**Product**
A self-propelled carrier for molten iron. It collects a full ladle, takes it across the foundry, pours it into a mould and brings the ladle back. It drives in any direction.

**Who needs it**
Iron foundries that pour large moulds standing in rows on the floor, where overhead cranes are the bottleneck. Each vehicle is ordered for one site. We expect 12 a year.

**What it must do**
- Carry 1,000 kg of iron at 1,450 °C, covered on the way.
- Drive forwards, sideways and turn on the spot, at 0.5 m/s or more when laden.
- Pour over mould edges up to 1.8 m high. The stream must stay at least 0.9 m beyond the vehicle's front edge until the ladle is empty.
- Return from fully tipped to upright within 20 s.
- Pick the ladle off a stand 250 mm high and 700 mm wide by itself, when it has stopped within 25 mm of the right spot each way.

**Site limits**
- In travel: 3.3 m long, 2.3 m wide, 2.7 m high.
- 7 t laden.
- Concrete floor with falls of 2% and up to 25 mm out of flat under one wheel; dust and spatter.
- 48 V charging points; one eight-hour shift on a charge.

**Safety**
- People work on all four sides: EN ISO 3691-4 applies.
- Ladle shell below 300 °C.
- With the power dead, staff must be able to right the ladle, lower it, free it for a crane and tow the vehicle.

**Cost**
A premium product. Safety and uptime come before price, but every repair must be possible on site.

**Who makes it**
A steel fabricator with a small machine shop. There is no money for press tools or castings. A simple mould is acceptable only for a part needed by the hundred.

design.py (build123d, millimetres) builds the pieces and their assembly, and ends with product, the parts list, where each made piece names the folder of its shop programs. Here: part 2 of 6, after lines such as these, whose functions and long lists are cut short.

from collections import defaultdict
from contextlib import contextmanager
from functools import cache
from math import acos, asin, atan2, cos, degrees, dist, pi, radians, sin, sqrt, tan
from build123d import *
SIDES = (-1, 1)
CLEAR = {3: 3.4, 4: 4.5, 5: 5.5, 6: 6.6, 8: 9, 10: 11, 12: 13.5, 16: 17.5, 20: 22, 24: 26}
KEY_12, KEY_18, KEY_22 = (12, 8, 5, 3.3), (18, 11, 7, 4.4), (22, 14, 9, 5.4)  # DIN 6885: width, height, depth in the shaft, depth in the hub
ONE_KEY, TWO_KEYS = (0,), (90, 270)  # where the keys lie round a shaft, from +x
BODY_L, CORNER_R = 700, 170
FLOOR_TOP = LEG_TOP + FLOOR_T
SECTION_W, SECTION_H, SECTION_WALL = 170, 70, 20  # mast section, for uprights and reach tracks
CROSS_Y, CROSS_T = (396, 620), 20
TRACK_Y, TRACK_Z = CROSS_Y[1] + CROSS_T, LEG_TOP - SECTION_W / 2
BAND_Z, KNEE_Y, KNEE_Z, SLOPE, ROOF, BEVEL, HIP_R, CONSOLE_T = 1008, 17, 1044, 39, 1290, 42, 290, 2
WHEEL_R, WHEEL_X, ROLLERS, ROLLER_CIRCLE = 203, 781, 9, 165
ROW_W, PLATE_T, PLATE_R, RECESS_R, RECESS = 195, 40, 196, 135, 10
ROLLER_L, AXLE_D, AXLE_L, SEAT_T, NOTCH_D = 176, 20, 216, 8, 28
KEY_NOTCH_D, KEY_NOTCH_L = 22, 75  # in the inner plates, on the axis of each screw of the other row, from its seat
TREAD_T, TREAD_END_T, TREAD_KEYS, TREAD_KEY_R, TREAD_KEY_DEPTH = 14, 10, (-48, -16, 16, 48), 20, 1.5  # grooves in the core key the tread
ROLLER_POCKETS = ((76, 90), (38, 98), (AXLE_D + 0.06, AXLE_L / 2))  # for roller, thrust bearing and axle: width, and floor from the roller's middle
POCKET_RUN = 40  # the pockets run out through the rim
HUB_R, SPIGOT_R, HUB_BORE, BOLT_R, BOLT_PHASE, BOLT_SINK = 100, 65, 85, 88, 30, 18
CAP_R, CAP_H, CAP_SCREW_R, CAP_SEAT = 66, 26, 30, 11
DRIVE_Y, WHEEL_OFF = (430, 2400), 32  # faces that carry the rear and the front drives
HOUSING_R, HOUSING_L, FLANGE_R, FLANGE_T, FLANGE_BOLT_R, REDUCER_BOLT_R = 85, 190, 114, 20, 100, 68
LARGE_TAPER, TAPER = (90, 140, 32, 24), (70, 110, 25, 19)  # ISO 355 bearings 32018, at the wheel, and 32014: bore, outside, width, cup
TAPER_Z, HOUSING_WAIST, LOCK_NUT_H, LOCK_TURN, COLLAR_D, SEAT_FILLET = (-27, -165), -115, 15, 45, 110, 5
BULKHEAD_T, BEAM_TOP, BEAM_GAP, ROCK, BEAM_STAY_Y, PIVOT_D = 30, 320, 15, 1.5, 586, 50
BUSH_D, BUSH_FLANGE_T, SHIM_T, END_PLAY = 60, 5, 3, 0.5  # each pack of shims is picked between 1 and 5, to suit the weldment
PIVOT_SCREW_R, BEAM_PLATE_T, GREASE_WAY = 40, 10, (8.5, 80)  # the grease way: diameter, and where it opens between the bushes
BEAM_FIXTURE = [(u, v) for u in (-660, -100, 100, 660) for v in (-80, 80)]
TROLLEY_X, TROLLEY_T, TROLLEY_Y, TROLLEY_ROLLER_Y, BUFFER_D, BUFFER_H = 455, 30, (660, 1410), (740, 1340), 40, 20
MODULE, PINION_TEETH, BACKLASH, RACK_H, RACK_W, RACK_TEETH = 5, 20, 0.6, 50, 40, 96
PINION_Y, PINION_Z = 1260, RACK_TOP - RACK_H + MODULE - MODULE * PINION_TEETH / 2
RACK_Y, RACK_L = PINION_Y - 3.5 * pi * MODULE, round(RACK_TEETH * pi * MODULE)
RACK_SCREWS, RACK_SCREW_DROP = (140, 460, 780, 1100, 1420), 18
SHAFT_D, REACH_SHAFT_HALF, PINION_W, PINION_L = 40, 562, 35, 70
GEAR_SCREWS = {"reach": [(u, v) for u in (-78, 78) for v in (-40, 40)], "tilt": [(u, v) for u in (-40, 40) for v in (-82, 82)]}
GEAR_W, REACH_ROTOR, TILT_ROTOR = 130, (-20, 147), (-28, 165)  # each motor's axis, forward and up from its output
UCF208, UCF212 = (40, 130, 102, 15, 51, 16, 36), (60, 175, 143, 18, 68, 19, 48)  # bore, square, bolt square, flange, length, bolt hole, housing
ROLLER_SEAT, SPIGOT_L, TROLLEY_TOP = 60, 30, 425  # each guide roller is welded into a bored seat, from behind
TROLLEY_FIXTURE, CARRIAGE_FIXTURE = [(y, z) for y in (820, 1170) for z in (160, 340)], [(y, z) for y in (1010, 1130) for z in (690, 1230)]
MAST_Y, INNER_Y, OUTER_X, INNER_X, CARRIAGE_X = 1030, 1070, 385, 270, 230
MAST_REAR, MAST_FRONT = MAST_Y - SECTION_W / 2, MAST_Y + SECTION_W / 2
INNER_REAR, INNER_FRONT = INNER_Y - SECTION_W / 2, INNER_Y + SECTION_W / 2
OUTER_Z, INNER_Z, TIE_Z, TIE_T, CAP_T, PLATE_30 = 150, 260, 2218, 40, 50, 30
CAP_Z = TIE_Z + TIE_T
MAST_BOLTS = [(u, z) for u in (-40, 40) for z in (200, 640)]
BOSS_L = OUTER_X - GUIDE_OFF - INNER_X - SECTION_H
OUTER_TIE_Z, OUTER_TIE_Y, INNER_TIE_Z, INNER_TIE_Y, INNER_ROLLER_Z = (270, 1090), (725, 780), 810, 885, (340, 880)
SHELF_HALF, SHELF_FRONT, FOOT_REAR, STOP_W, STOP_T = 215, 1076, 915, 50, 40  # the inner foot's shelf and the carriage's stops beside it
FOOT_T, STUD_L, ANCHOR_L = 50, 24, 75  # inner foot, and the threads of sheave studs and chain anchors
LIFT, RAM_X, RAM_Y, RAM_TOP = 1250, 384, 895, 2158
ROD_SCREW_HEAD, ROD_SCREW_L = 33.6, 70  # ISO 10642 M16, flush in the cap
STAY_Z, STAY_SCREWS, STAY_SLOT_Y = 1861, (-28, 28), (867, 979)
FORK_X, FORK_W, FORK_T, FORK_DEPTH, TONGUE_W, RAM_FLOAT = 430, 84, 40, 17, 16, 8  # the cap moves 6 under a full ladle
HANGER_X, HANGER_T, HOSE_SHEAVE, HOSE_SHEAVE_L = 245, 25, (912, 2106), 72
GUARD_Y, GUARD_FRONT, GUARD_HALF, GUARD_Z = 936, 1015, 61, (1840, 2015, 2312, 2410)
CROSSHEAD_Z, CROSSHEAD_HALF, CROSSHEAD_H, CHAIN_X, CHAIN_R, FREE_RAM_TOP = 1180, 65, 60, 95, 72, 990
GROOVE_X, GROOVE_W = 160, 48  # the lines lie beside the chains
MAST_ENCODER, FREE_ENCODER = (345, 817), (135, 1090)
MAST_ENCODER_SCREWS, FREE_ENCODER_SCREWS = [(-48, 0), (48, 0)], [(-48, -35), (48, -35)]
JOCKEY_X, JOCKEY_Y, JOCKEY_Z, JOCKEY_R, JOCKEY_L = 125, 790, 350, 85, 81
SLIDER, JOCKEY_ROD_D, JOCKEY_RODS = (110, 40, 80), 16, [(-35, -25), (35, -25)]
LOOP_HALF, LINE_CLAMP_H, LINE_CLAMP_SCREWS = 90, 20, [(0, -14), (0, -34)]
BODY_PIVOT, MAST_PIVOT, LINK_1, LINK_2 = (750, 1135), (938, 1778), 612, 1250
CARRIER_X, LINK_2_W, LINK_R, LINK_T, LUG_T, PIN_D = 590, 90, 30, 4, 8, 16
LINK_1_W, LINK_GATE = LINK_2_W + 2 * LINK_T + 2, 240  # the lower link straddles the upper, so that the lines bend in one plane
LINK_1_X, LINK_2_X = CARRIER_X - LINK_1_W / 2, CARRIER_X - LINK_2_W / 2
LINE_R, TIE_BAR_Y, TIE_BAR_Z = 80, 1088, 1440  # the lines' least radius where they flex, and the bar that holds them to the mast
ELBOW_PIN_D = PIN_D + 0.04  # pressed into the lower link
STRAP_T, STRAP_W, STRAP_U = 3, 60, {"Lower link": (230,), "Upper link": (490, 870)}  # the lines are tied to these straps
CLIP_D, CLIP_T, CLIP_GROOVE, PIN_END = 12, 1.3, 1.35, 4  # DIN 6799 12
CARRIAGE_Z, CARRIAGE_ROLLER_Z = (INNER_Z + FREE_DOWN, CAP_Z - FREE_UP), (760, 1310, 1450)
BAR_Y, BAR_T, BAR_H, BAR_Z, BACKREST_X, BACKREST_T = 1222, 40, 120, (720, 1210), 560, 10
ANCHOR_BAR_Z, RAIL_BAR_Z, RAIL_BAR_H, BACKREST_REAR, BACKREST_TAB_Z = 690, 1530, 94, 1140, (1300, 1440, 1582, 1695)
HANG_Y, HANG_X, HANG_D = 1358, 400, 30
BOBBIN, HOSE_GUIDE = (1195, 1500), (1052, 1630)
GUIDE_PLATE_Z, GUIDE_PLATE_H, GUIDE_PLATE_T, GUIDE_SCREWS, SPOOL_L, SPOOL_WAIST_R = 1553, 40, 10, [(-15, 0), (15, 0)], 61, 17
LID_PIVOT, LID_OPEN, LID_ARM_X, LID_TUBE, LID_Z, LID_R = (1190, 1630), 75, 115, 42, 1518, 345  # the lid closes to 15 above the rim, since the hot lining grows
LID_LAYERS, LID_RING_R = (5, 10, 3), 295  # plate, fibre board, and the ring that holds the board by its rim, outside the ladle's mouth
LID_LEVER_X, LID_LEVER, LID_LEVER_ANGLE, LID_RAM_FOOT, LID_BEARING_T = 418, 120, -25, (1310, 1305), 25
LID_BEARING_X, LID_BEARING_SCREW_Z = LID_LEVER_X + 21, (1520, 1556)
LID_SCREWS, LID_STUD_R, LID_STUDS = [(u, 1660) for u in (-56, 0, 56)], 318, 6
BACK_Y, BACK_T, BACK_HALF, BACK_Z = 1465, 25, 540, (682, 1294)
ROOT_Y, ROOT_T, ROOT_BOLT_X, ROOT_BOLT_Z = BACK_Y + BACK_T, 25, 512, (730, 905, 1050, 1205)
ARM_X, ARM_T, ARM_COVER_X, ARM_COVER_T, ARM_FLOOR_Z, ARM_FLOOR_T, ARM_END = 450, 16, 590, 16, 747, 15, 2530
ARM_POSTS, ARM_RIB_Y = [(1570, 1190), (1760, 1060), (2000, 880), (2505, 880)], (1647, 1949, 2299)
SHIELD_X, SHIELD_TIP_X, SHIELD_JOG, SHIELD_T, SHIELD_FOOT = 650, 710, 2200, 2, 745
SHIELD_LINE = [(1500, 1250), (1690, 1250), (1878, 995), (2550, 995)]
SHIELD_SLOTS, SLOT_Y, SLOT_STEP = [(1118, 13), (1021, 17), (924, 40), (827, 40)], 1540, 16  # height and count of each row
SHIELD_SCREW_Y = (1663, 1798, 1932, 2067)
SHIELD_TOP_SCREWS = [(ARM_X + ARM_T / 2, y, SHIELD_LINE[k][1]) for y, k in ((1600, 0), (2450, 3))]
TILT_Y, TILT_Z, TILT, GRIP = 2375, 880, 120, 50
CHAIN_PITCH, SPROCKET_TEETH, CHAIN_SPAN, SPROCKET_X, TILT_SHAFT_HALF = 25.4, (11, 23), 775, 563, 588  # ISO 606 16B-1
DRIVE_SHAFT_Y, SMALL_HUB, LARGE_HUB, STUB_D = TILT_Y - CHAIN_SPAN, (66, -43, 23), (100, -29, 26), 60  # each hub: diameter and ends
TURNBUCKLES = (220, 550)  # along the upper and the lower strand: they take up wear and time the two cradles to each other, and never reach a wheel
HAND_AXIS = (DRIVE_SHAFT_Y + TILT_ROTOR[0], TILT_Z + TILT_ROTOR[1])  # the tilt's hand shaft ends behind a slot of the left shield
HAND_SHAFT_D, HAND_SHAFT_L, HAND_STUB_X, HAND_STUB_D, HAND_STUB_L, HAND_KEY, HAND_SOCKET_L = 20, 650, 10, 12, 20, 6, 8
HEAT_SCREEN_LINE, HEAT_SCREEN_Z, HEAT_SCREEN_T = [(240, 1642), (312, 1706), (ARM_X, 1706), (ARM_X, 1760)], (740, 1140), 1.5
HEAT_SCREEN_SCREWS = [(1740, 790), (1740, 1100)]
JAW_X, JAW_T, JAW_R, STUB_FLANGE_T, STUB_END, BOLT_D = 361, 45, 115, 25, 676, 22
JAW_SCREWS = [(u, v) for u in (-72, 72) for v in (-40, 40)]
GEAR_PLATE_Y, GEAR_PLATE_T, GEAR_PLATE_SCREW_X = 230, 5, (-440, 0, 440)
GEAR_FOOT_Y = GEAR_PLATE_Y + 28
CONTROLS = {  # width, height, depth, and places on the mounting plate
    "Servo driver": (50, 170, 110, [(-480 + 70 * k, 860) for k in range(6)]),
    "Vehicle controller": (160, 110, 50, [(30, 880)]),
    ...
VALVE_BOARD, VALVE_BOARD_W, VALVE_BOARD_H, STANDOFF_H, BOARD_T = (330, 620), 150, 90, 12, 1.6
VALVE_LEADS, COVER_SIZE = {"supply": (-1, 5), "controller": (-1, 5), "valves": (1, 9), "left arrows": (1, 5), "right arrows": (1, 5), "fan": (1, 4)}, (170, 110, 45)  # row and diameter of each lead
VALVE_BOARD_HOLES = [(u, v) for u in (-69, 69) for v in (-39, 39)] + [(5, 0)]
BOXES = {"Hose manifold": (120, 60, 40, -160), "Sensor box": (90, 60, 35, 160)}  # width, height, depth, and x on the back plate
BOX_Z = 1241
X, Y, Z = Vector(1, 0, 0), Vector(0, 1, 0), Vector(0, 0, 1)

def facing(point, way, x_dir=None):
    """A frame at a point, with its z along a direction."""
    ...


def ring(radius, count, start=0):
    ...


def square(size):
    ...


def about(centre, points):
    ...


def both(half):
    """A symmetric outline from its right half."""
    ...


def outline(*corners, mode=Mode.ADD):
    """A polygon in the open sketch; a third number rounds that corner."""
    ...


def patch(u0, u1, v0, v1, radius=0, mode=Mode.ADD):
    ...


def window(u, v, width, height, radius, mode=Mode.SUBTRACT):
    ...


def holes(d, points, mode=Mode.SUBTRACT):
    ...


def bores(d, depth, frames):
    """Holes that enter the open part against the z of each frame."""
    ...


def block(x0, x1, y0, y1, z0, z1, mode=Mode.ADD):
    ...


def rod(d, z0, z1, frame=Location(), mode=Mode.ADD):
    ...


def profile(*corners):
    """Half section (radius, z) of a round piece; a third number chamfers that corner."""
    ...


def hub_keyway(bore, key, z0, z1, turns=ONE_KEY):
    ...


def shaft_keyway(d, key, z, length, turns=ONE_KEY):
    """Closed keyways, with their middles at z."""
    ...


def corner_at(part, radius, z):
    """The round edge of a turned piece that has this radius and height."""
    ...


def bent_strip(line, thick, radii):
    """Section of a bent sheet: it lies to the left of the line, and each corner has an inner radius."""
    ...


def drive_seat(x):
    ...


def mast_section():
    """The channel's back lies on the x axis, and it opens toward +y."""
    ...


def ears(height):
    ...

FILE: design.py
def make_mounting_plate():
    with BuildPart() as part:
        with BuildSketch(Plane.YZ):
            bent_strip([(GEAR_PLATE_Y, 990), (GEAR_PLATE_Y, FLOOR_TOP), (GEAR_FOOT_Y + 15, FLOOR_TOP)], GEAR_PLATE_T, [GEAR_PLATE_T])
        extrude(amount=530, both=True)
        with BuildSketch(Plane.XZ.offset(-GEAR_PLATE_Y)):
            holes(5, [p for _, height, _, places in CONTROLS.values() for place in places for p in about(place, ears(height))], Mode.ADD)
            holes(5, about(VALVE_BOARD, ears(COVER_SIZE[1])), Mode.ADD)
            holes(3, about(VALVE_BOARD, VALVE_BOARD_HOLES), Mode.ADD)
        extrude(amount=-GEAR_PLATE_T, mode=Mode.SUBTRACT)
        bores(CLEAR[8], GEAR_PLATE_T, [Pos(x, GEAR_FOOT_Y, FLOOR_TOP + GEAR_PLATE_T) for x in GEAR_PLATE_SCREW_X])
    return part.part


def make_valve_board():
    with BuildPart() as part:
        with BuildSketch():
            Rectangle(VALVE_BOARD_W, VALVE_BOARD_H)
            holes(3.2, VALVE_BOARD_HOLES)
        extrude(amount=BOARD_T)
    return part.part


# ---------------------------------------------------------------- wheels and their drives

def roller_frame(k, hand):
    """Roller k of a row whose axis is z; the roller's own axis is its z."""
    return Rot(0, 0, 360 * k / ROLLERS) * Pos(ROLLER_CIRCLE, 0, 0) * Rot(-45 * hand, 0, 0)


ROLLER_R = WHEEL_R - ROLLER_CIRCLE
CROWN_R = 373  # the crowns of the rollers together make a round wheel


def crown(middle, end):
    """Half section of a roller, that far under its running face at the middle and at the ends."""
    tip = ROLLER_R - CROWN_R + sqrt(CROWN_R ** 2 - (ROLLER_L / 2) ** 2) - end
    with BuildSketch(Plane.XZ) as half:
        with BuildLine():
            ThreePointArc((tip, -ROLLER_L / 2), (ROLLER_R - middle, 0), (tip, ROLLER_L / 2))
            Polyline((tip, ROLLER_L / 2), (0, ROLLER_L / 2), (0, -ROLLER_L / 2), (tip, -ROLLER_L / 2))
        make_face()
        if middle:
            rise = ROLLER_R - middle - tip
            holes(2 * TREAD_KEY_R, [(ROLLER_R - middle - rise * (2 * z / ROLLER_L) ** 2 - TREAD_KEY_DEPTH + TREAD_KEY_R, z) for z in TREAD_KEYS])
    return half.sketch


def make_roller_tread():
    with BuildPart() as part:
        revolve(crown(0, 0))
        revolve(crown(TREAD_T, TREAD_END_T), mode=Mode.SUBTRACT)
    return part.part


def make_roller_core():  # seats for NKXR 20 bearings
    end, seat = ROLLER_L / 2, 14.99
    with BuildPart() as part:
        revolve(crown(TREAD_T, TREAD_END_T))
        revolve(profile((0, -end), (15.5, -end), (seat, -end + 0.5), (seat, -end + 21), (11, -end + 21), (11, end - 21), (seat, end - 21), (seat, end - 0.5), (15.5, end), (0, end)),
                mode=Mode.SUBTRACT)
    return part.part


def make_roller_axle():
    end = AXLE_L / 2
    with BuildPart() as part:
        revolve(profile((0, -end), (AXLE_D / 2, -end, 0.5), (AXLE_D / 2, end, 0.5), (0, end)))
        bores(10, 15, [facing((0, 0, side * end), Z * side) for side in SIDES])
    return part.part


def facing_seat(k, hand):
    """Seat of the other row's screw that points at an inner plate."""
    return Pos(0, 0, ROW_W) * roller_frame(k, hand) * Pos(0, 0, -AXLE_L / 2 - SEAT_T)


def wheel_plate(hand, inner=False):
    """Each axle drops into its socket from the rim and bears on the socket's root; the screw only keeps it there. Both screws of a roller come out with the wheel in place."""
    outer = ROW_W / 2
    with BuildPart() as part:
        revolve(profile((SPIGOT_R, outer - PLATE_T), (PLATE_R, outer - PLATE_T), (PLATE_R, outer), (RECESS_R, outer), (RECESS_R, outer - RECESS), (SPIGOT_R, outer - RECESS)))
        bolts = [Pos(u, v, outer - RECESS) for u, v in ring(BOLT_R, ROLLERS, BOLT_PHASE * hand)]
        bores(CLEAR[12], PLATE_T, bolts)
        bores(20, BOLT_SINK, bolts)
        for width, floor in ROLLER_POCKETS:
            with BuildSketch(*[Plane(roller_frame(k, hand) * Pos(0, 0, floor)) for k in range(ROLLERS)]) as pocket:
                with Locations((POCKET_RUN / 2, 0)):
                    SlotCenterToCenter(POCKET_RUN, width)
            extrude(pocket.sketch, -70, mode=Mode.SUBTRACT)
        seats = [roller_frame(k, hand) * Pos(0, 0, AXLE_L / 2 + SEAT_T) for k in range(ROLLERS)]
        bores(CLEAR[10], SEAT_T, seats)
        bores(NOTCH_D, 50, [seat * Pos(0, 0, 50) for seat in seats])
        if inner:
            bores(KEY_NOTCH_D, KEY_NOTCH_L, [facing_seat(k, hand) for k in range(ROLLERS)])
    return part.part


def make_left_wheel_plate():
    return wheel_plate(-1)


def make_right_wheel_plate():
    return wheel_plate(1)


def make_left_inner_plate():
    return wheel_plate(-1, True)


def make_right_inner_plate():
    return wheel_plate(1, True)


def make_wheel_hub():
    end, shoulder, spigot = ROW_W / 2, ROW_W / 2 - PLATE_T, SPIGOT_R - 0.03
    with BuildPart() as part:
        revolve(profile((HUB_BORE / 2, -end, SEAT_FILLET + 0.5), (spigot, -end, 1), (spigot, -shoulder), (HUB_R, -shoulder, 1), (HUB_R, shoulder, 1), (spigot, shoulder),
                        (spigot, end, 1), (HUB_BORE / 2, end, 1)))
        hub_keyway(HUB_BORE, KEY_22, -end, end)
        for side in SIDES:
            bores(12, 32, [facing((side * u, side * v, side * shoulder), Z * side) for u, v in ring(BOLT_R, ROLLERS)])
    return part.part


def make_hub_cap():
    """It is screwed to the shaft's end, and draws both hubs against the collar."""
    with BuildPart() as part:
        with BuildSketch(Plane.XZ):
            with BuildLine():
                Polyline((0, CAP_H), (0, 0), (CAP_R, 0), (CAP_R, 10))
                TangentArc((0, CAP_H), (CAP_R, 10), tangent=(1, 0))
            make_face()
        revolve()
        screws = [Pos(u, v, CAP_H) for u, v in ring(CAP_SCREW_R, 4, 45)]
        bores(CLEAR[10], CAP_H, screws)
        bores(17, CAP_H - CAP_SEAT, screws)
    return part.part


SHAFT_END, SHAFT_TAIL, NUT_Z = WHEEL_OFF + 2 * ROW_W - 1, -250, TAPER_Z[1] - LOCK_NUT_H
COLLAR_Z, LOCK_Z = TAPER_Z[0] + LARGE_TAPER[2], NUT_Z + LOCK_NUT_H / 2
LOCK_WAY = Rot(0, 0, LOCK_TURN) * facing((HOUSING_R, 0, LOCK_Z), X)  # a key reaches the lock nut's grub screw through it
ROW_Z = [WHEEL_OFF + ROW_W * (row + 0.5) for row in range(2)]


def make_wheel_shaft():
    seat, collar = HUB_BORE / 2 - 0.01, COLLAR_D / 2
    tail, small, large = (d / 2 + 0.01 for d in (SHAFT_D, TAPER[0], LARGE_TAPER[0]))  # m5
    with BuildPart() as part:
        revolve(profile((0, SHAFT_TAIL), (tail, SHAFT_TAIL, 1), (tail, NUT_Z - 4), (32.5, NUT_Z - 4, 1.5), (32.5, TAPER_Z[1] + 6), (small, TAPER_Z[1] + 6, 1), (small, TAPER_Z[1] + 35),
                        (large, TAPER_Z[0] - 20), (large, COLLAR_Z), (collar, COLLAR_Z, 1), (collar, WHEEL_OFF, 1), (seat, WHEEL_OFF), (seat, SHAFT_END, 1), (3, SHAFT_END),
                        (0, SHAFT_END - 5.2)))
        fillet(corner_at(part, seat, WHEEL_OFF), SEAT_FILLET)
        fillet(corner_at(part, large, COLLAR_Z), 2)
        for z in ROW_Z:
            shaft_keyway(HUB_BORE, KEY_22, z, 100)
        shaft_keyway(SHAFT_D, KEY_12, SHAFT_TAIL + 32, 50)
        bores(10, 24, [Pos(u, v, SHAFT_END) for u, v in ring(CAP_SCREW_R, 4, 45)])
    return part.part


def make_bearing_housing():
    small, large, spigot = TAPER[1] / 2 - 0.01, LARGE_TAPER[1] / 2 - 0.01, HOUSING_R - 0.02
    with BuildPart() as part:
        revolve(profile((small, -HOUSING_L, 1), (spigot, -HOUSING_L, 1), (spigot, 0), (FLANGE_R, 0, 1), (FLANGE_R, FLANGE_T, 1), (large, FLANGE_T, 1), (large, TAPER_Z[0]),
                        (63, TAPER_Z[0]), (63, HOUSING_WAIST + 15), (50, HOUSING_WAIST), (50, TAPER_Z[1] + TAPER[2]), (small, TAPER_Z[1] + TAPER[2])))
        bores(CLEAR[12], FLANGE_T, [Pos(u, v, FLANGE_T) for u, v in ring(FLANGE_BOLT_R, 8, 22.5)])
        bores(10, 28, [facing((u, v, -HOUSING_L), -Z) for u, v in ring(REDUCER_BOLT_R, 4)])
        bores(8, HOUSING_R - 50, [LOCK_WAY])
    return part.part


def beam_web(thick, seats):
    lobe = BEAM_TOP - WHEEL_R
    with BuildPart() as part:
        with BuildSketch():
            with Locations((0, WHEEL_R)):
                SlotCenterToCenter(2 * WHEEL_X, 2 * lobe)
            holes(90.1, [(0, WHEEL_R)])
            if seats:
                holes(CLEAR[6], about((0, WHEEL_R), BEAM_FIXTURE))
            for side in SIDES:
                window(side * 360, WHEEL_R, 420, 110, 50)
                if seats:
                    drive_seat(side * WHEEL_X)
                else:
                    holes(2 * HOUSING_R + 2, [(side * WHEEL_X, WHEEL_R)])
        extrude(amount=thick)
    return part.part


def make_beam_face():
    return beam_web(BULKHEAD_T, True)


def make_beam_stay():
    return beam_web(CROSS_T, False)


def make_beam_plate():  # two close the beam to a box, against the overhang of the wheels
    with BuildPart() as part:
        with BuildSketch():
            patch(-680, 680, DRIVE_Y[0] + BULKHEAD_T, BEAM_STAY_Y)
        extrude(amount=BEAM_PLATE_T)
    return part.part


BEAM_TUBE_L = CROSS_Y[1] - CROSS_Y[0] - CROSS_T - 2 * (BUSH_FLANGE_T + SHIM_T) - END_PLAY
BUSH_L, BUSH_SEAT_L, BUSH_STOCK = 45, 48, 0.4


def make_beam_tube(stock=0):
    """Both seats for the bushes are turned with stock on them, and bored in line after welding."""
    seat, waist, far = BUSH_D / 2 - stock, BUSH_D / 2 - BUSH_STOCK, BEAM_TUBE_L - BUSH_SEAT_L
    steps = [] if stock else [(seat, far), (waist, far), (waist, BUSH_SEAT_L), (seat, BUSH_SEAT_L)]
    with BuildPart() as part:
        revolve(profile((seat, 0, 1 + stock), (45, 0, 1), (45, BEAM_TUBE_L, 1), (seat, BEAM_TUBE_L, 1 + stock), *steps))
    return part.part


def make_beam_bush():
    """Its bore closes to the pivot's size as it is pressed in."""
    bore, seat = PIVOT_D / 2 + 0.04, BUSH_D / 2 + 0.045
    with BuildPart() as part:
        revolve(profile((bore, -BUSH_L, 0.5), (seat, -BUSH_L, 1), (seat, 0), (38, 0), (38, BUSH_FLANGE_T, 0.5), (bore, BUSH_FLANGE_T, 0.5)))
    return part.part


def make_beam_pin():
    """Grease fills the tube between the bushes and leaves through both, so that no dust gets in. It is a close fit in the cross plates."""
    length, journal = TRACK_Y - CROSS_Y[0] + 4, PIVOT_D / 2 - 0.03
    with BuildPart() as part:
        revolve(profile((0, 5.2 - length), (3, -length), (journal, -length, 2), (journal, 0), (50, 0), (50, 10, 1), (0, 10)))
        bores(CLEAR[8], 10, [Pos(u, v, 10) for u, v in ring(PIVOT_SCREW_R, 3, 90)])
        bores(10, 10, [Pos(0, 0, 10)])
        bores(GREASE_WAY[0], GREASE_WAY[1] + 14, [Pos(0, 0, 10)])
        bores(4, journal, [facing((journal, 0, -GREASE_WAY[1]), X)])
    return part.part


# ---------------------------------------------------------------- reach trolley

def make_trolley_side():
    rear, front = TROLLEY_Y
    with BuildPart() as part:
        with BuildSketch():
            outline((rear, 120, 15), (front, 120, 15), (front, TROLLEY_TOP, 15), (MAST_FRONT + 60, TROLLEY_TOP, 30), (MAST_FRONT, 700, 20), (MAST_REAR, 700, 20),
                    (MAST_REAR - 90, TROLLEY_TOP, 30), (rear, TROLLEY_TOP, 15))
            holes(ROLLER_SEAT, [(y, TRACK_Z) for y in TROLLEY_ROLLER_Y])
            holes(CLEAR[6], TROLLEY_FIXTURE)
            holes(CLEAR[20], about((MAST_Y, 0), MAST_BOLTS))
            holes(56, [(PINION_Y, PINION_Z)])
            holes(CLEAR[12], about((PINION_Y, PINION_Z), GEAR_SCREWS["reach"]))
            holes(14, about((PINION_Y, PINION_Z), square(UCF208[2])))
        extrude(amount=TROLLEY_T)
        bores(8, 22, [facing((rear, TRACK_Z, TROLLEY_T / 2), -X), facing((front, TRACK_Z, TROLLEY_T / 2), X)])
    return part.part


def make_trolley_tie():
    with BuildPart() as part:
        with BuildSketch():
            patch(-TROLLEY_X, TROLLEY_X, 135, 285)
        extrude(amount=CROSS_T)
    return part.part


def involute(pitch_r, radius):
    """Angle from a tooth's middle to its flank at that radius; the backlash comes off the pinion."""
    base, press = pitch_r * cos(radians(20)), radians(20)
    lean = acos(min(base / radius, 1))
    return (pi * MODULE / 2 - BACKLASH) / 2 / pitch_r + tan(press) - press - tan(lean) + lean


def make_pinion():
    pitch_r = MODULE * PINION_TEETH / 2
    root, base, tip = pitch_r - 1.25 * MODULE, pitch_r * cos(radians(20)), pitch_r + MODULE
    flank = [base + (tip - base) * (k / 5) ** 1.5 for k in range(6)]
    foot = [(0, 2.5), (0.25, 1.5), (1.15, 0.5), (2.2, 0.1)]  # the root's fillet: height, and degrees out from the flank
    with BuildPart() as part:
        with BuildSketch():
            with BuildLine():
                for k in range(PINION_TEETH):
                    def spot(radius, side, flare=0, tooth=k):
                        angle = 2 * pi * tooth / PINION_TEETH + side * (involute(pitch_r, radius) + radians(flare))
                        return radius * cos(angle), radius * sin(angle)
                    for side in SIDES:
                        Spline(*[spot(root + rise, side, flare) for rise, flare in foot], spot(base, side))
                        Spline(*[spot(r, side) for r in flank])
                    RadiusArc(spot(tip, -1), spot(tip, 1), -tip)
                    RadiusArc(spot(root, 1, foot[0][1]), spot(root, -1, foot[0][1], k + 1), -root)
            make_face()
        extrude(amount=PINION_W)
        rod(66, PINION_W - PINION_L, 0)
        rod(SHAFT_D, -PINION_L, PINION_L, mode=Mode.SUBTRACT)
        hub_keyway(SHAFT_D, KEY_12, -PINION_L, PINION_L)
        bores(8, 20, [facing((-33, 0, -18), -X)])
    return part.part


def make_rack():
    """Along x, its back at z = 0 and its teeth toward -z."""
    pitch, slant = pi * MODULE, tan(radians(20))
    with BuildPart() as part:
        block(0, RACK_L, -RACK_W / 2, RACK_W / 2, -RACK_H, 0)
        with BuildSketch(Plane.XZ):
            with Locations(*[((k + 0.5) * pitch, -RACK_H + MODULE) for k in range(RACK_TEETH)]):
                Polygon(*both([(pitch / 4 + MODULE * slant, -MODULE), (pitch / 4 - 1.25 * MODULE * slant, 1.25 * MODULE)]), align=None)
        extrude(amount=RACK_W, both=True, mode=Mode.SUBTRACT)
        bores(10, RACK_W, [facing((u, RACK_W / 2, -RACK_SCREW_DROP), Y) for u in RACK_SCREWS])
    return part.part


def cross_shaft(half, keys, turns=ONE_KEY):
    """Bright bar with DIN 6885 keyways."""
    with BuildPart() as part:
        rod(SHAFT_D - 0.04, -half, half)
        for z, length in keys:
            shaft_keyway(SHAFT_D, KEY_12, z, length, turns)
    return part.part


REACH_KEYS = [(-REACH_SHAFT_HALF + 33, 50), (TROLLEY_X - GEAR_W / 2, 50), (REACH_SHAFT_HALF - 33, 50)]
TILT_KEYS = [(-TILT_SHAFT_HALF + 35, 63), (ARM_X - GEAR_W / 2, 110), (TILT_SHAFT_HALF - 35, 63)]


def make_reach_shaft():
    return cross_shaft(REACH_SHAFT_HALF, REACH_KEYS)


# ---------------------------------------------------------------- mast

def make_outer_upright():
    with BuildPart() as part:
        extrude(mast_section(), TIE_Z - OUTER_Z)
        bores(20, SECTION_WALL, [facing((u, 0, z - OUTER_Z), -Y) for u, z in MAST_BOLTS])
    return part.part


def make_inner_upright():
    with BuildPart() as part:
        extrude(mast_section(), CAP_Z - INNER_Z + FOOT_T)
    return part.part


def make_roller_boss():
    with BuildPart() as part:
        revolve(profile((ROLLER_SEAT / 2, 0), (42, 0), (42, BOSS_L, 1), (ROLLER_SEAT / 2, BOSS_L, 1)))
    return part.part


OUTER_OUT, INNER_OUT = OUTER_X + SECTION_H, INNER_X + SECTION_H


def make_outer_foot():
    with BuildPart() as part:
        with BuildSketch():
            outline(*both([(OUTER_OUT, MAST_FRONT + 10), (OUTER_OUT, RAM_Y - 55, 15)]))
            window(0, 985, 560, 150, 40)
            holes(CLEAR[16], [(side * RAM_X, RAM_Y) for side in SIDES])
        extrude(amount=PLATE_30)
    return part.part


ROD_PLACES = {side: about((side * JOCKEY_X, JOCKEY_Y), JOCKEY_RODS) for side in SIDES}
FIXED_CLAMPS = [Pos(side * (JOCKEY_X - LOOP_HALF), OUTER_TIE_Y[1], OUTER_TIE_Z[1] + PLATE_30) for side in SIDES]
MOVING_CLAMPS = [Pos(side * (JOCKEY_X + LOOP_HALF), INNER_TIE_Y, INNER_TIE_Z + TIE_T) * Rot(0, 0, 180) for side in SIDES]


def clamp_holes(clamps):
    return [tuple((clamp * Pos(screw)).position)[:2] for clamp in clamps for screw in LINE_CLAMP_SCREWS]


def make_outer_tie():
    """Its middle stands back, to leave room for the jockey wheels."""
    rear, front = OUTER_TIE_Y
    with BuildPart() as part:
        with BuildSketch():
            outline(*both([(280, front, 10), (280, RAM_Y - 48, 10), (RAM_X + 42, RAM_Y - 48, 20), (RAM_X + 42, MAST_REAR), (OUTER_OUT, MAST_REAR), (OUTER_OUT, rear, 50)]))
            holes(6, about(MAST_ENCODER, MAST_ENCODER_SCREWS) + clamp_holes(FIXED_CLAMPS))
            holes(CLEAR[8], ROD_PLACES[-1] + ROD_PLACES[1])
        extrude(amount=PLATE_30)
    return part.part


JOCKEY_ROD_L = OUTER_TIE_Z[1] - OUTER_TIE_Z[0] - PLATE_30


def make_jockey_rod():
    with BuildPart() as part:
        rod(JOCKEY_ROD_D, 0, JOCKEY_ROD_L)
        bores(8, 20, [facing((0, 0, 0), -Z), Pos(0, 0, JOCKEY_ROD_L)])
    return part.part


def make_jockey_slider():
    width, depth, height = SLIDER
    with BuildPart() as part:
        block(-width / 2, width / 2, -depth, 0, -height / 2, height / 2)
        bores(JOCKEY_ROD_D + 0.5, height, [Pos(u, v, height / 2) for u, v in JOCKEY_RODS])
        bores(24, depth, [facing((0, 0, 0), Y)])
    return part.part


def make_top_tie():
    with BuildPart() as part:
        with BuildSketch():
            outline(*both([(INNER_OUT + 5, 780, 20), (INNER_OUT + 5, RAM_Y - 28), (RAM_X + 28, RAM_Y - 28, 10), (RAM_X + 28, RAM_Y + 28, 10), (INNER_OUT + 5, RAM_Y + 28),
                           (INNER_OUT + 5, MAST_REAR + 18), (OUTER_OUT - 18, MAST_REAR + 18, 8), (OUTER_OUT - 18, 1100), (533, 1100), (533, 712, 100)]))
            holes(40, [MAST_ENCODER])  # the encoder's wire passes 20 clear
        extrude(amount=TIE_T)
    return part.part


def make_mast_cap():
    with BuildPart() as part:
        with BuildSketch():
            outline(*both([(CARRIAGE_X - 8, GUARD_Y, 15), (CARRIAGE_X - 8, INNER_FRONT + 8, 8), (INNER_OUT + 10, INNER_FRONT + 8, 8), (OUTER_X, MAST_FRONT, 8), (466, MAST_FRONT), (466, 752, 70)]))
        extrude(amount=CAP_T)
        with Locations(*[(side * RAM_X, RAM_Y, CAP_T) for side in SIDES]):
            CounterSinkHole(CLEAR[16] / 2, ROD_SCREW_HEAD / 2, counter_sink_angle=90)
    return part.part


def make_mast_ear():
    with BuildPart() as part:
        with BuildSketch():
            outline((952, TIE_Z), (952, 2168, 10), (1010, 2058, 10), (1120, 2058, 10), (1120, TIE_Z - 8), (1100, TIE_Z))
            with Locations((1055, 2121)):
                SlotOverall(76, 42, mode=Mode.SUBTRACT)
            holes(16, [(975, 2192)])
        extrude(amount=15)
    return part.part


def make_ram_stay():
    with BuildPart() as part:
        with BuildSketch():
            patch(845, 1025, STAY_Z - 28, STAY_Z + 28, 4)
            holes(CLEAR[10], [(RAM_Y + STAY_SCREWS[1], STAY_Z)])
            with Locations(*[(y, STAY_Z) for y in STAY_SLOT_Y]):
                SlotOverall(32, CLEAR[10], rotation=90, mode=Mode.SUBTRACT)
        extrude(amount=12)
    return part.part


def make_ram_fork():
    """It keeps a lift barrel from turning, and lets it lean with the inner mast."""
    with BuildPart() as part:
        block(FORK_X, OUTER_OUT, -FORK_W / 2, FORK_W / 2, 0, FORK_T)
        block(FORK_X, FORK_X + FORK_DEPTH, -TONGUE_W / 2 - RAM_FLOAT, TONGUE_W / 2 + RAM_FLOAT, 0, FORK_T, Mode.SUBTRACT)
        bores(10, OUTER_OUT - FORK_X, [facing((OUTER_OUT, u, FORK_T / 2), X) for u in STAY_SCREWS])
    return part.part


def make_sheave_hanger():
    with BuildPart() as part:
        with BuildSketch():
            outline((786, CAP_Z), (786, 1990), (806, 1868, 8), (910, 1868), (910, 1918), (860, 1918, 5), (860, 2030, 20), (958, 2055, 20), (958, CAP_Z))
            holes(24, [HOSE_SHEAVE])
            holes(14, [(900, 2205)])
        extrude(amount=HANGER_T)
    return part.part


def make_hose_guard():
    low, knee, shoulder, top = GUARD_Z
    with BuildPart() as part:
        with BuildSketch(Plane.XY.offset(low)):
            bent_strip([(GUARD_HALF, GUARD_Y), (GUARD_HALF, GUARD_FRONT), (-GUARD_HALF, GUARD_FRONT), (-GUARD_HALF, GUARD_Y)], 4, [4, 4])
        extrude(amount=top - low)
        with BuildSketch(Plane.YZ):
            outline((GUARD_Y, low), (GUARD_Y + 42, low), (GUARD_Y, knee))
            outline((GUARD_Y, top), (GUARD_Y + 42, top), (GUARD_Y, shoulder))
        extrude(amount=GUARD_HALF, both=True, mode=Mode.SUBTRACT)
    return part.part


STOP_FACE, STOP_X = INNER_REAR - 5, SHELF_HALF + 3 + STOP_W / 2


def make_inner_foot():
    """It is welded behind the uprights, so that the carriage can still run in from below, past the shelf on which the cylinder stands."""
    with BuildPart() as part:
        with BuildSketch():
            outline(*both([(INNER_OUT, FOOT_REAR, 15), (INNER_OUT, INNER_REAR), (INNER_X, INNER_REAR), (INNER_X, STOP_FACE), (SHELF_HALF, STOP_FACE), (SHELF_HALF, SHELF_FRONT, 15)]))
            holes(CLEAR[16], [(0, MAST_Y)])
        extrude(amount=FOOT_T)
        bores(6, 16, [Pos(u, v, FOOT_T) for u, v in about(FREE_ENCODER, FREE_ENCODER_SCREWS)])
        bores(16, 34, [facing((side * STOP_X, STOP_FACE, FOOT_T / 2), Y) for side in SIDES])
    return part.part


def make_carriage_stop():
    with BuildPart() as part:
        block(-STOP_W / 2, STOP_W / 2, -FOOT_T / 2, FOOT_T / 2, 0, STOP_T)
        bores(CLEAR[16], STOP_T, [Pos(0, 0, STOP_T)])
    return part.part

def make_inner_tie():
    with BuildPart() as part:
        with BuildSketch():
            outline(*both([(122, MAST_Y), (122, MAST_REAR), (INNER_X - 20, MAST_REAR), (INNER_X, INNER_REAR), (INNER_X + 55, INNER_REAR), (INNER_X + 55, INNER_TIE_Y, 20)]))
            holes(92, [(0, MAST_Y)])
            holes(CLEAR[20], [(side * CHAIN_X, MAST_Y - CHAIN_R) for side in SIDES])
            holes(6, clamp_holes(MOVING_CLAMPS))
        extrude(amount=TIE_T)
    return part.part


def make_crosshead():
    with BuildPart() as part:
        Box(2 * CROSSHEAD_HALF, CROSSHEAD_H, CROSSHEAD_H)
        bores(24, 36, [facing((side * CROSSHEAD_HALF, 0, 0), X * side) for side in SIDES])
        bores(CLEAR[16], CROSSHEAD_H, [Pos(0, 0, CROSSHEAD_H / 2)])
    return part.part


# ---------------------------------------------------------------- line carriers

def carrier_link(length, width, elbow_d, gate=0):
    """A trough along x from pivot to pivot; the pivots lie along z, and it opens toward +y. With a gate, its back ends that far before the elbow; without one, short of the pivot."""
    end = [(length - gate, -LINK_R), (length - gate, -16, 3), (length + 22, -16, 10)] if gate else [(length + 22, -LINK_R)]
    start = [(-22, -LINK_R)] if gate else [(-22, -20, 12), (4, -20, 3), (4, -LINK_R)]
    with BuildPart() as part:
        with BuildSketch(Plane.YZ.offset(-LINK_R)):
            bent_strip([(LINK_R, width), (-LINK_R, width), (-LINK_R, 0), (LINK_R, 0)], LINK_T, [LINK_T, LINK_T])
        extrude(amount=length + 2 * LINK_R)
        with BuildSketch():
            patch(-LINK_R, length + LINK_R, -LINK_R, LINK_R)
            outline(*start, *end, (length + 22, LINK_R, 25), (-22, LINK_R, 25), mode=Mode.SUBTRACT)
            holes(PIN_D + 0.3, [(0, 0)], Mode.ADD)
            holes(elbow_d, [(length, 0)], Mode.ADD)
        extrude(amount=width, mode=Mode.SUBTRACT)
    return part.part


def make_lower_link():
    return carrier_link(LINK_1, LINK_1_W, PIN_D, LINK_GATE)


def make_upper_link():
    return carrier_link(LINK_2, LINK_2_W, PIN_D + 0.3)


def make_link_strap():
    with BuildPart() as part:
        with BuildSketch():
            Rectangle(LINK_1_W, STRAP_W)
            holes(8, [(u, side * 12) for u in (-28, 0, 28) for side in SIDES])
        extrude(amount=STRAP_T)
    return part.part


def make_tie_bar():
    with BuildPart() as part:
        with BuildSketch():
            patch(OUTER_OUT, LINK_2_X + LINK_2_W, TIE_BAR_Z - 20, TIE_BAR_Z + 20)
            holes(8, [(CARRIER_X + u, TIE_BAR_Z) for u in (-28, 0, 28)])
        extrude(amount=LUG_T)
    return part.part


def make_pivot_lug():
    """Its root lies on x = 0."""
    with BuildPart() as part:
        with BuildSketch():
            outline((0, -36), (75, -25, 22), (75, 25, 22), (0, 36))
            holes(PIN_D + 0.3, [(BODY_PIVOT[0] - BODY_L, 0)])
        extrude(amount=LUG_T)
    return part.part


def make_carrier_arm():
    with BuildPart() as part:
        with BuildSketch():
            patch(OUTER_OUT, 655, MAST_PIVOT[1] - 42, MAST_PIVOT[1] + 42, 3)
        extrude(amount=12)
    return part.part


def pivot_pin(grip, d=PIN_D):
    """Bright bar with a groove for a DIN 6799 clip at each end."""
    end = [(d / 2, 0), (CLIP_D / 2, 0), (CLIP_D / 2, CLIP_GROOVE), (d / 2, CLIP_GROOVE), (d / 2, CLIP_GROOVE + PIN_END, 1), (0, CLIP_GROOVE + PIN_END)]
    with BuildPart() as part:
        revolve(profile(*[(r, -grip - z, *chamfer) for r, z, *chamfer in reversed(end)], *end))
    return part.part


PIN_GRIPS = {"Mast pin": LINK_2_W + 2 * LUG_T + 2.5, "Elbow pin": LINK_1_W + 0.5, "Body pin": LINK_1_W + 2 * LUG_T + 2.5, "Spool pin": SPOOL_L + 2 * LUG_T + 1.5,
             "Ram pin": 42.5}


def make_mast_pin():
    return pivot_pin(PIN_GRIPS["Mast pin"])


def make_elbow_pin():
    return pivot_pin(PIN_GRIPS["Elbow pin"], ELBOW_PIN_D)


def make_body_pin():
    return pivot_pin(PIN_GRIPS["Body pin"])


def make_spool_pin():
    return pivot_pin(PIN_GRIPS["Spool pin"])


def make_ram_pin():
    return pivot_pin(PIN_GRIPS["Ram pin"])


# ---------------------------------------------------------------- carriage, backrest and lid

def make_carriage_plate():
    low, top = CARRIAGE_Z
    with BuildPart() as part:
        with BuildSketch():
            outline((985, low), (1065, low), (1110, 630, 30), (BAR_Y, 660), (BAR_Y, 1275), (1165, 1305, 20), (1165, top), (985, top, 30))
            holes(ROLLER_SEAT, [(INNER_Y, z) for z in CARRIAGE_ROLLER_Z])
            holes(CLEAR[6], CARRIAGE_FIXTURE)
            window(1150, 960, 70, 330, 30)
        extrude(amount=PLATE_30)
    return part.part


def carriage_bar(half, notches=()):
    with BuildPart() as part:
        with BuildSketch():
            Rectangle(2 * half, BAR_H)
            for x in notches:
                window(x, BAR_H / 2, 70, 96, 12)
        extrude(amount=BAR_T)
    return part.part


def make_upper_bar():
    return carriage_bar(BACKREST_X)


def make_lower_bar():
    return carriage_bar(HANG_X + PLATE_30, (-GROOVE_X, GROOVE_X))


def make_anchor_bar():
    with BuildPart() as part:
        with BuildSketch():
            patch(-CARRIAGE_X, CARRIAGE_X, MAST_Y + 50, BAR_Y)
            holes(CLEAR[20], [(side * CHAIN_X, MAST_Y + CHAIN_R) for side in SIDES])
        extrude(amount=PLATE_30)
    return part.part


def make_carriage_lug():
    with BuildPart() as part:
        with BuildSketch():
            outline((BAR_Y + BAR_T, -50), (HANG_Y + 50, -50, 45), (HANG_Y + 50, 50, 45), (BAR_Y + BAR_T, 50))
            holes(HANG_D + 0.3, [(HANG_Y, 0)])
        extrude(amount=PLATE_30)
    return part.part


def make_backrest_side():
    rear, post = BACKREST_REAR, 1266
    with BuildPart() as part:
        with BuildSketch():
            outline((rear, 1725), (rear, 1665), (1153, 1665), (1188, 1615, 4), (rear, 1615), (rear, 1550), (1233, 1550, 8), (post, 1514, 8), (post, 1467, 6), (rear, 1467),
                    (rear, 1412), (post, 1412, 6), (post, 1329, 6), (rear, 1329), (rear, 1268), (BAR_Y - 10, 1268, 4), (BAR_Y - 10, 1022, 6), (1343, 1022, 6), (1343, 1548, 20), (1207, 1725, 6))
        extrude(amount=BACKREST_T)
    return part.part


def make_backrest_tab():
    with BuildPart() as part:
        with BuildSketch():
            patch(BACKREST_X - 60, BACKREST_X, -25, 25)
            holes(13, [(BACKREST_X - 25, 0)])
        extrude(amount=BACKREST_T)
    return part.part


def make_backrest_rail():
    with BuildPart() as part:
        with BuildSketch():
            Rectangle(2 * BACKREST_X, RAIL_BAR_H)
            holes(CLEAR[10], [(side * (LID_BEARING_X + LID_BEARING_T / 2), z - RAIL_BAR_Z) for side in SIDES for z in LID_BEARING_SCREW_Z])
            holes(CLEAR[10], about((0, GUIDE_PLATE_Z - RAIL_BAR_Z), GUIDE_SCREWS))
        extrude(amount=12)
    return part.part


def make_guide_cheek():
    root, half = BAR_Y - GUIDE_PLATE_T, GUIDE_PLATE_H / 2
    with BuildPart() as part:
        with BuildSketch():
            outline((root, GUIDE_PLATE_Z - half), (root, GUIDE_PLATE_Z + half), (1120, 1612, 20), (HOSE_GUIDE[0] + 14, HOSE_GUIDE[1] + 20), (HOSE_GUIDE[0] - 8, HOSE_GUIDE[1] - 24), (1110, 1580, 30))
            holes(60, [HOSE_GUIDE], Mode.ADD)
            holes(PIN_D + 0.3, [HOSE_GUIDE])
        extrude(amount=LUG_T)
    return part.part


def make_guide_plate():
    with BuildPart() as part:
        with BuildSketch():
            RectangleRounded(100, GUIDE_PLATE_H, 3)
            holes(10, GUIDE_SCREWS)
        extrude(amount=GUIDE_PLATE_T)
    return part.part


def make_guide_spool():
    with BuildPart() as part:
        revolve(profile((PIN_D / 2 + 0.25, 0), (24, 0), (24, SPOOL_L), (PIN_D / 2 + 0.25, SPOOL_L)))
        with BuildSketch(Plane.XZ) as waist:
            holes(120, [(SPOOL_WAIST_R + 60, SPOOL_L / 2)], Mode.ADD)
        revolve(waist.sketch, mode=Mode.SUBTRACT)
    return part.part


def make_bobbin_lug():
    with BuildPart() as part:
        with BuildSketch():
            outline((BAR_Y, BOBBIN[1] - 2), (BAR_Y, BOBBIN[1] + 45), (BOBBIN[0] - 22, BOBBIN[1] + 25, 15), (BOBBIN[0] - 22, BOBBIN[1] - 22, 15), (BAR_Y - 5, BOBBIN[1] - 22, 8))
            holes(10, [BOBBIN])
        extrude(amount=12)
    return part.part


def make_hose_bobbin():
    with BuildPart() as part:
        revolve(profile((5.5, 0), (19, 0, 1), (19, 48), (26, 48, 1), (26, 60, 2), (9, 60), (9, 50), (5.5, 50)))
    return part.part


def make_lid_bearing():
    y, z = LID_PIVOT
    with BuildPart() as part:
        with BuildSketch():
            outline((BAR_Y, LID_BEARING_SCREW_Z[0] - 18), (BAR_Y, z + 36, 30), (y - 36, z + 36, 30), (y - 36, z - 40, 20), (BAR_Y - 36, LID_BEARING_SCREW_Z[0] - 18, 8))
            holes(44, [LID_PIVOT])
        extrude(amount=LID_BEARING_T)
        bores(10, 26, [facing((BAR_Y, v, LID_BEARING_T / 2), X) for v in LID_BEARING_SCREW_Z])
    return part.part


def make_lid_shaft():
    return cross_shaft(BACKREST_X - 10, [])


def make_lid_knuckle():
    with BuildPart() as part:
        with BuildSketch():
            outline((-32, -30, 28), (65, -30), (65, 30), (-32, 30, 28))
            holes(SHAFT_D, [(0, 0)])
        extrude(amount=50)
    return part.part


def make_lid_lever():
    with BuildPart() as part:
        with BuildSketch():
            outline((-33, -33, 30), (15, -33, 30), (60, -18, 30), (LID_LEVER + 18, -18, 16), (LID_LEVER + 18, 18, 16), (15, 33, 30), (-33, 33, 30))
            holes(SHAFT_D + 0.1, [(0, 0)])
            holes(PIN_D + 0.3, [(LID_LEVER, 0)])
        extrude(amount=20)
    return part.part


def make_ram_lug():
    (y, z), top = LID_RAM_FOOT, BAR_Z[1] + BAR_H / 2
    with BuildPart() as part:
        with BuildSketch():
            outline((BAR_Y + 5, top), (y + 18, top), (y + 18, z + 18, 16), (y - 20, z + 18, 10), (BAR_Y + 5, top + 20, 5))
            holes(PIN_D + 0.3, [LID_RAM_FOOT])
        extrude(amount=20)
    return part.part


LID_ARM_L = TILT_Y - LID_PIVOT[0] - 65


def make_lid_arm():
    with BuildPart() as part:
        with BuildSketch():
            Circle(LID_TUBE / 2)
            Circle(LID_TUBE / 2 - 3, mode=Mode.SUBTRACT)
        extrude(amount=LID_ARM_L)
    return part.part


def make_lid_hanger():
    z = LID_PIVOT[1]
    with BuildPart() as part:
        with BuildSketch():
            outline(*both([(LID_ARM_X + 33, z - 33, 30), (LID_ARM_X + 33, z + 33, 30), (100, z + 33, 8), (82, z + 50, 12)]))
            holes(10, LID_SCREWS)
        extrude(amount=12)
    return part.part


def make_lid_lug():
    with BuildPart() as part:
        with BuildSketch():
            outline(*both([(88, LID_Z + LID_LAYERS[0]), (76, LID_SCREWS[0][1] + 17, 12)]))
            holes(CLEAR[10], LID_SCREWS)
        extrude(amount=8)
    return part.part


def make_lid_plate():
    with BuildPart() as part:
        with BuildSketch():
            Circle(LID_R)
        extrude(amount=LID_LAYERS[0])
    return part.part


def make_lid_shield():
    """The slots let the ring grow as it heats."""
    with BuildPart() as part:
        with BuildSketch():
            Circle(LID_R - 4)
            Circle(LID_RING_R, mode=Mode.SUBTRACT)
            with PolarLocations(LID_STUD_R, LID_STUDS):
                SlotOverall(17, CLEAR[8], mode=Mode.SUBTRACT)
        extrude(amount=LID_LAYERS[2])
    return part.part


# ---------------------------------------------------------------- tilting attachment

ROOT_BOLTS = [(ROOT_BOLT_X, z) for z in ROOT_BOLT_Z]
ROOT_HOLES = [(572, 790 + 70 * k) for k in range(7)]
ARM_WAY_X, ARM_WAY_Z = 622, (800, 905, 985, 1200)  # holes for the lines to the grips


def make_back_plate():
    with BuildPart() as part:
        with BuildSketch():
            patch(-BACK_HALF, BACK_HALF, *BACK_Z, 15)
            window(0, sum(BACK_Z) / 2, 720, 400, 60)
            holes(CLEAR[20], both(ROOT_BOLTS))
            holes(5, [p for _, height, _, x in BOXES.values() for p in about((x, BOX_Z), ears(height))])
        extrude(amount=BACK_T)
    return part.part


def make_hanger_cheek():
    low, high = BAR_Z[0] - 45, BAR_Z[1] + 50
    with BuildPart() as part:
        with BuildSketch():
            outline((BACK_Y, BACK_Z[0] + 10), (BACK_Y, high), (HANG_Y - 50, high, 45), (HANG_Y - 50, low, 40), (HANG_Y + 60, low, 40))
            holes(HANG_D + 0.3, [(HANG_Y, z) for z in BAR_Z])
            window(HANG_Y + 25, sum(BAR_Z) / 2, 70, 300, 30)
        extrude(amount=PLATE_30)
    return part.part


HANG_GRIP = 2 * PLATE_30 + 1


def make_hanger_pin():
    with BuildPart() as part:
        revolve(profile((0, -HANG_GRIP - 32), (10, -HANG_GRIP - 32, 1.5), (10, -HANG_GRIP), (HANG_D / 2, -HANG_GRIP, 1), (HANG_D / 2, 0), (74, 0, 1), (74, 18, 3), (52, 18), (52, 26, 3), (0, 26)))
    return part.part


def make_arm_root():
    with BuildPart() as part:
        with BuildSketch():
            outline((ARM_X, 697), (ARM_COVER_X + 10, 697), (SHIELD_X - SHIELD_T, ARM_FLOOR_Z), (SHIELD_X - SHIELD_T, 1242), (ARM_X, 1242))
            holes(20, ROOT_BOLTS)
            holes(18, [(ARM_WAY_X, z) for z in ARM_WAY_Z])
            holes(12, ROOT_HOLES)
        extrude(amount=ROOT_T)
    return part.part


def arm_outline(keel):
    """It follows the shield, 8 below it."""
    start, top = ROOT_Y + ROOT_T, SHIELD_LINE[2][1] - 8
    foot = [(ARM_END, ARM_FLOOR_Z - 12), (ARM_RIB_Y[2], 697), (start, 697)] if keel else [(ARM_END, ARM_FLOOR_Z + ARM_FLOOR_T + 1), (start, ARM_FLOOR_Z + ARM_FLOOR_T + 1)]
    outline((start, 1242), (SHIELD_LINE[1][0] - 5, 1242, 10), (SHIELD_LINE[2][0] - 5, top, 200), (ARM_END, top, 10), *foot)


def make_arm_plate():
    with BuildPart() as part:
        with BuildSketch():
            arm_outline(True)
            for _, y, z in SHIELD_TOP_SCREWS:
                patch(y - 20, y + 20, z - 20, z - SHIELD_T)
            holes(76, [(TILT_Y, TILT_Z)])
            holes(16, about((TILT_Y, TILT_Z), square(UCF212[2])))
            holes(56, [(DRIVE_SHAFT_Y, TILT_Z)])
            holes(14, about((DRIVE_SHAFT_Y, TILT_Z), square(UCF208[2])))
            holes(CLEAR[12], about((DRIVE_SHAFT_Y, TILT_Z), GEAR_SCREWS["tilt"]))
            holes(6, HEAT_SCREEN_SCREWS)
            holes(HAND_SHAFT_D + 2, [HAND_AXIS])
        extrude(amount=ARM_T)
        bores(6, 16, [facing((y, z - SHIELD_T, x - ARM_X), Y) for x, y, z in SHIELD_TOP_SCREWS])
    return part.part


def make_arm_cover():
    with BuildPart() as part:
        with BuildSketch():
            arm_outline(False)
            holes(76, [(TILT_Y, TILT_Z)])
            holes(16, about((TILT_Y, TILT_Z), square(UCF212[2])))
            holes(CLEAR[12], ARM_POSTS)
            holes(HAND_SHAFT_D + 0.5, [HAND_AXIS])
            window(DRIVE_SHAFT_Y + TURNBUCKLES[0], TILT_Z + 25, 240, 130, 30)
            window(DRIVE_SHAFT_Y + TURNBUCKLES[1], TILT_Z - 35, 200, 120, 30)
        extrude(amount=ARM_COVER_T)
    return part.part


POST_L = ARM_COVER_X - ARM_X - ARM_T


def make_arm_post():
    with BuildPart() as part:
        block(-15, 15, -15, 15, 0, POST_L)
        bores(12, 32, [Pos(0, 0, POST_L)])
    return part.part


def make_arm_floor():
    edge = SHIELD_X - SHIELD_T
    with BuildPart() as part:
        with BuildSketch():
            outline((ARM_X + ARM_T, ROOT_Y + ROOT_T), (edge, ROOT_Y + ROOT_T), (edge, SHIELD_JOG + 8), (SHIELD_TIP_X - 6, SHIELD_JOG + 8, 5), (SHIELD_TIP_X - 6, ARM_END, 5), (ARM_X + ARM_T, ARM_END))
        extrude(amount=ARM_FLOOR_T)
        bores(6, 18, [facing((edge, y, ARM_FLOOR_T / 2), X) for y in SHIELD_SCREW_Y])
    return part.part


def make_arm_keel():
    with BuildPart() as part:
        with BuildSketch():
            outline((ROOT_Y + ROOT_T, ARM_FLOOR_Z), (ROOT_Y + ROOT_T, 706), (2500, 706, 4), (2500, ARM_FLOOR_Z))
        extrude(amount=12)
    return part.part


KEEL_X = 625


def make_arm_rib():
    with BuildPart() as part:
        with BuildSketch():
            outline((ARM_X + ARM_T, ARM_FLOOR_Z), (ARM_X + ARM_T, 697), (KEEL_X, 697, 4), (KEEL_X, ARM_FLOOR_Z))
        extrude(amount=12)
    return part.part


def shield_line(drop):
    a, b, c, d = SHIELD_LINE
    return [a, (*b, 5), (*c, 200), (*d, 5), (d[0], SHIELD_FOOT + drop)]


@cache
def shield_side():
    start, end = SHIELD_LINE[0][0], SHIELD_LINE[3][0]
    with BuildPart() as part:
        with BuildSketch(Plane.XY.offset(SHIELD_FOOT)):
            bent_strip([(SHIELD_X, start), (SHIELD_X, SHIELD_JOG), (SHIELD_TIP_X, SHIELD_JOG), (SHIELD_TIP_X, end)], SHIELD_T, [3, 3])
        extrude(amount=600)
        with BuildSketch(Plane.YZ):
            outline((start, SHIELD_FOOT), *shield_line(0))
        extrude(amount=SHIELD_TIP_X + 1, mode=Mode.INTERSECT)
        with BuildSketch(Plane.YZ.offset(SHIELD_X)):
            with Locations(*[(SLOT_Y + k * SLOT_STEP, z) for z, count in SHIELD_SLOTS for k in range(count)]):
                Rectangle(8, 69)
            holes(CLEAR[6], [(y, ARM_FLOOR_Z + ARM_FLOOR_T / 2) for y in SHIELD_SCREW_Y], Mode.ADD)
        extrude(amount=-SHIELD_T, mode=Mode.SUBTRACT)
        with Locations(*[((SHIELD_X + SHIELD_TIP_X) / 2 + u, SHIELD_JOG, z) for z, _ in SHIELD_SLOTS[2:] for u in (-SLOT_STEP / 2, SLOT_STEP / 2)]):
            Box(8, 3 * SHIELD_T, 69, mode=Mode.SUBTRACT)
    return part.part


def shield_top():
    inner, side, tip = ARM_X - 8, SHIELD_X - SHIELD_T, SHIELD_TIP_X - SHIELD_T
    with BuildPart() as part:
        with BuildSketch(Plane.YZ.offset(inner)):
            bent_strip([p[:2] for p in reversed(shield_line(0))], SHIELD_T, [3, 200, 3])
        extrude(amount=tip - inner)
        with BuildSketch():
            outline((side, 0), (side, SHIELD_JOG + SHIELD_T, 5), (tip - 4, SHIELD_JOG + SHIELD_T), (tip, SHIELD_JOG + SHIELD_T + 4), (tip, 0))
        extrude(amount=ROOF, mode=Mode.SUBTRACT)
        bores(CLEAR[6], SHIELD_T, [Pos(screw) for screw in SHIELD_TOP_SCREWS])
    return part.part


def mirrored(shape):
    with BuildPart() as part:
        add(mirror(shape, Plane.YZ, mode=Mode.PRIVATE))
    return part.part


def make_right_shield():
    return shield_side()


def make_left_shield():
    return mirrored(shield_side())


def make_right_shield_top():
    return shield_top()


def make_left_shield_top():
    return mirrored(shield_top())


def make_heat_screen():
    """Bright sheet between the ladle and the tilt motor, the boxes and the lines; it stands back where the ladle's foot swings past."""
    with BuildPart() as part:
        with BuildSketch(Plane.XY.offset(HEAT_SCREEN_Z[0])):
            bent_strip([(-x, y) for x, y in reversed(HEAT_SCREEN_LINE)] + HEAT_SCREEN_LINE, HEAT_SCREEN_T, [2] * 6)
        extrude(amount=HEAT_SCREEN_Z[1] - HEAT_SCREEN_Z[0])
        bores(CLEAR[6], HEAT_SCREEN_T, [facing((side * ARM_X, y, z), X * side) for side in SIDES for y, z in HEAT_SCREEN_SCREWS])
    return part.part


def make_tilt_shaft():
    return cross_shaft(TILT_SHAFT_HALF, TILT_KEYS, TWO_KEYS)


def make_hand_shaft(broached=True):
    """A 6 mm bit in a cordless drill reaches it through the shield. Pushed in, it couples to the tilt motor's rotor and lifts the brake."""
    with BuildPart() as part:
        rod(HAND_SHAFT_D, 0, HAND_SHAFT_L)
        bores(HAND_STUB_D, HAND_STUB_L + 2, [facing((0, 0, 0), -Z)])
        bores(5, HAND_SHAFT_D / 2, [facing((HAND_SHAFT_D / 2, 0, HAND_STUB_L / 2), X)])
        bores(HAND_KEY, 12, [Pos(0, 0, HAND_SHAFT_L)])
        if broached:
            with BuildSketch(Plane.XY.offset(HAND_SHAFT_L)):
                RegularPolygon(HAND_KEY / 2 + 0.05, 6, major_radius=False)
            extrude(amount=-HAND_SOCKET_L, mode=Mode.SUBTRACT)
    return part.part


STUB_X = JAW_X + JAW_T
STUB_L, GRIP_RAM_L, GRIP_SCREW_R = STUB_END - STUB_X, 135, 24
STUB_KEY_Z, STUB_KEY_L = SPROCKET_X + 3 - STUB_X, 63


def make_stub_shaft():
    collar, seat = ARM_X + ARM_T - STUB_X, STUB_D / 2 - 0.01
    with BuildPart() as part:
        revolve(profile((11.5, 0, 0.5), (35, 0, 1), (35, collar, 0.5), (seat, collar), (seat, STUB_L, 1), (17.5, STUB_L, 0.5),
                        (17.5, STUB_L - GRIP_RAM_L), (11.5, STUB_L - GRIP_RAM_L)))
        shaft_keyway(STUB_D, KEY_18, STUB_KEY_Z, STUB_KEY_L, TWO_KEYS)
        bores(5, 16, [Pos(u, v, STUB_L) for u, v in ring(GRIP_SCREW_R, 2, 90)])
    return part.part


def make_stub_flange():
    with BuildPart() as part:
        with BuildSketch():
            Circle(105)
            holes(70.1, [(0, 0)])
            holes(CLEAR[12], [(v, u) for u, v in JAW_SCREWS])
        extrude(amount=STUB_FLANGE_T)
    return part.part
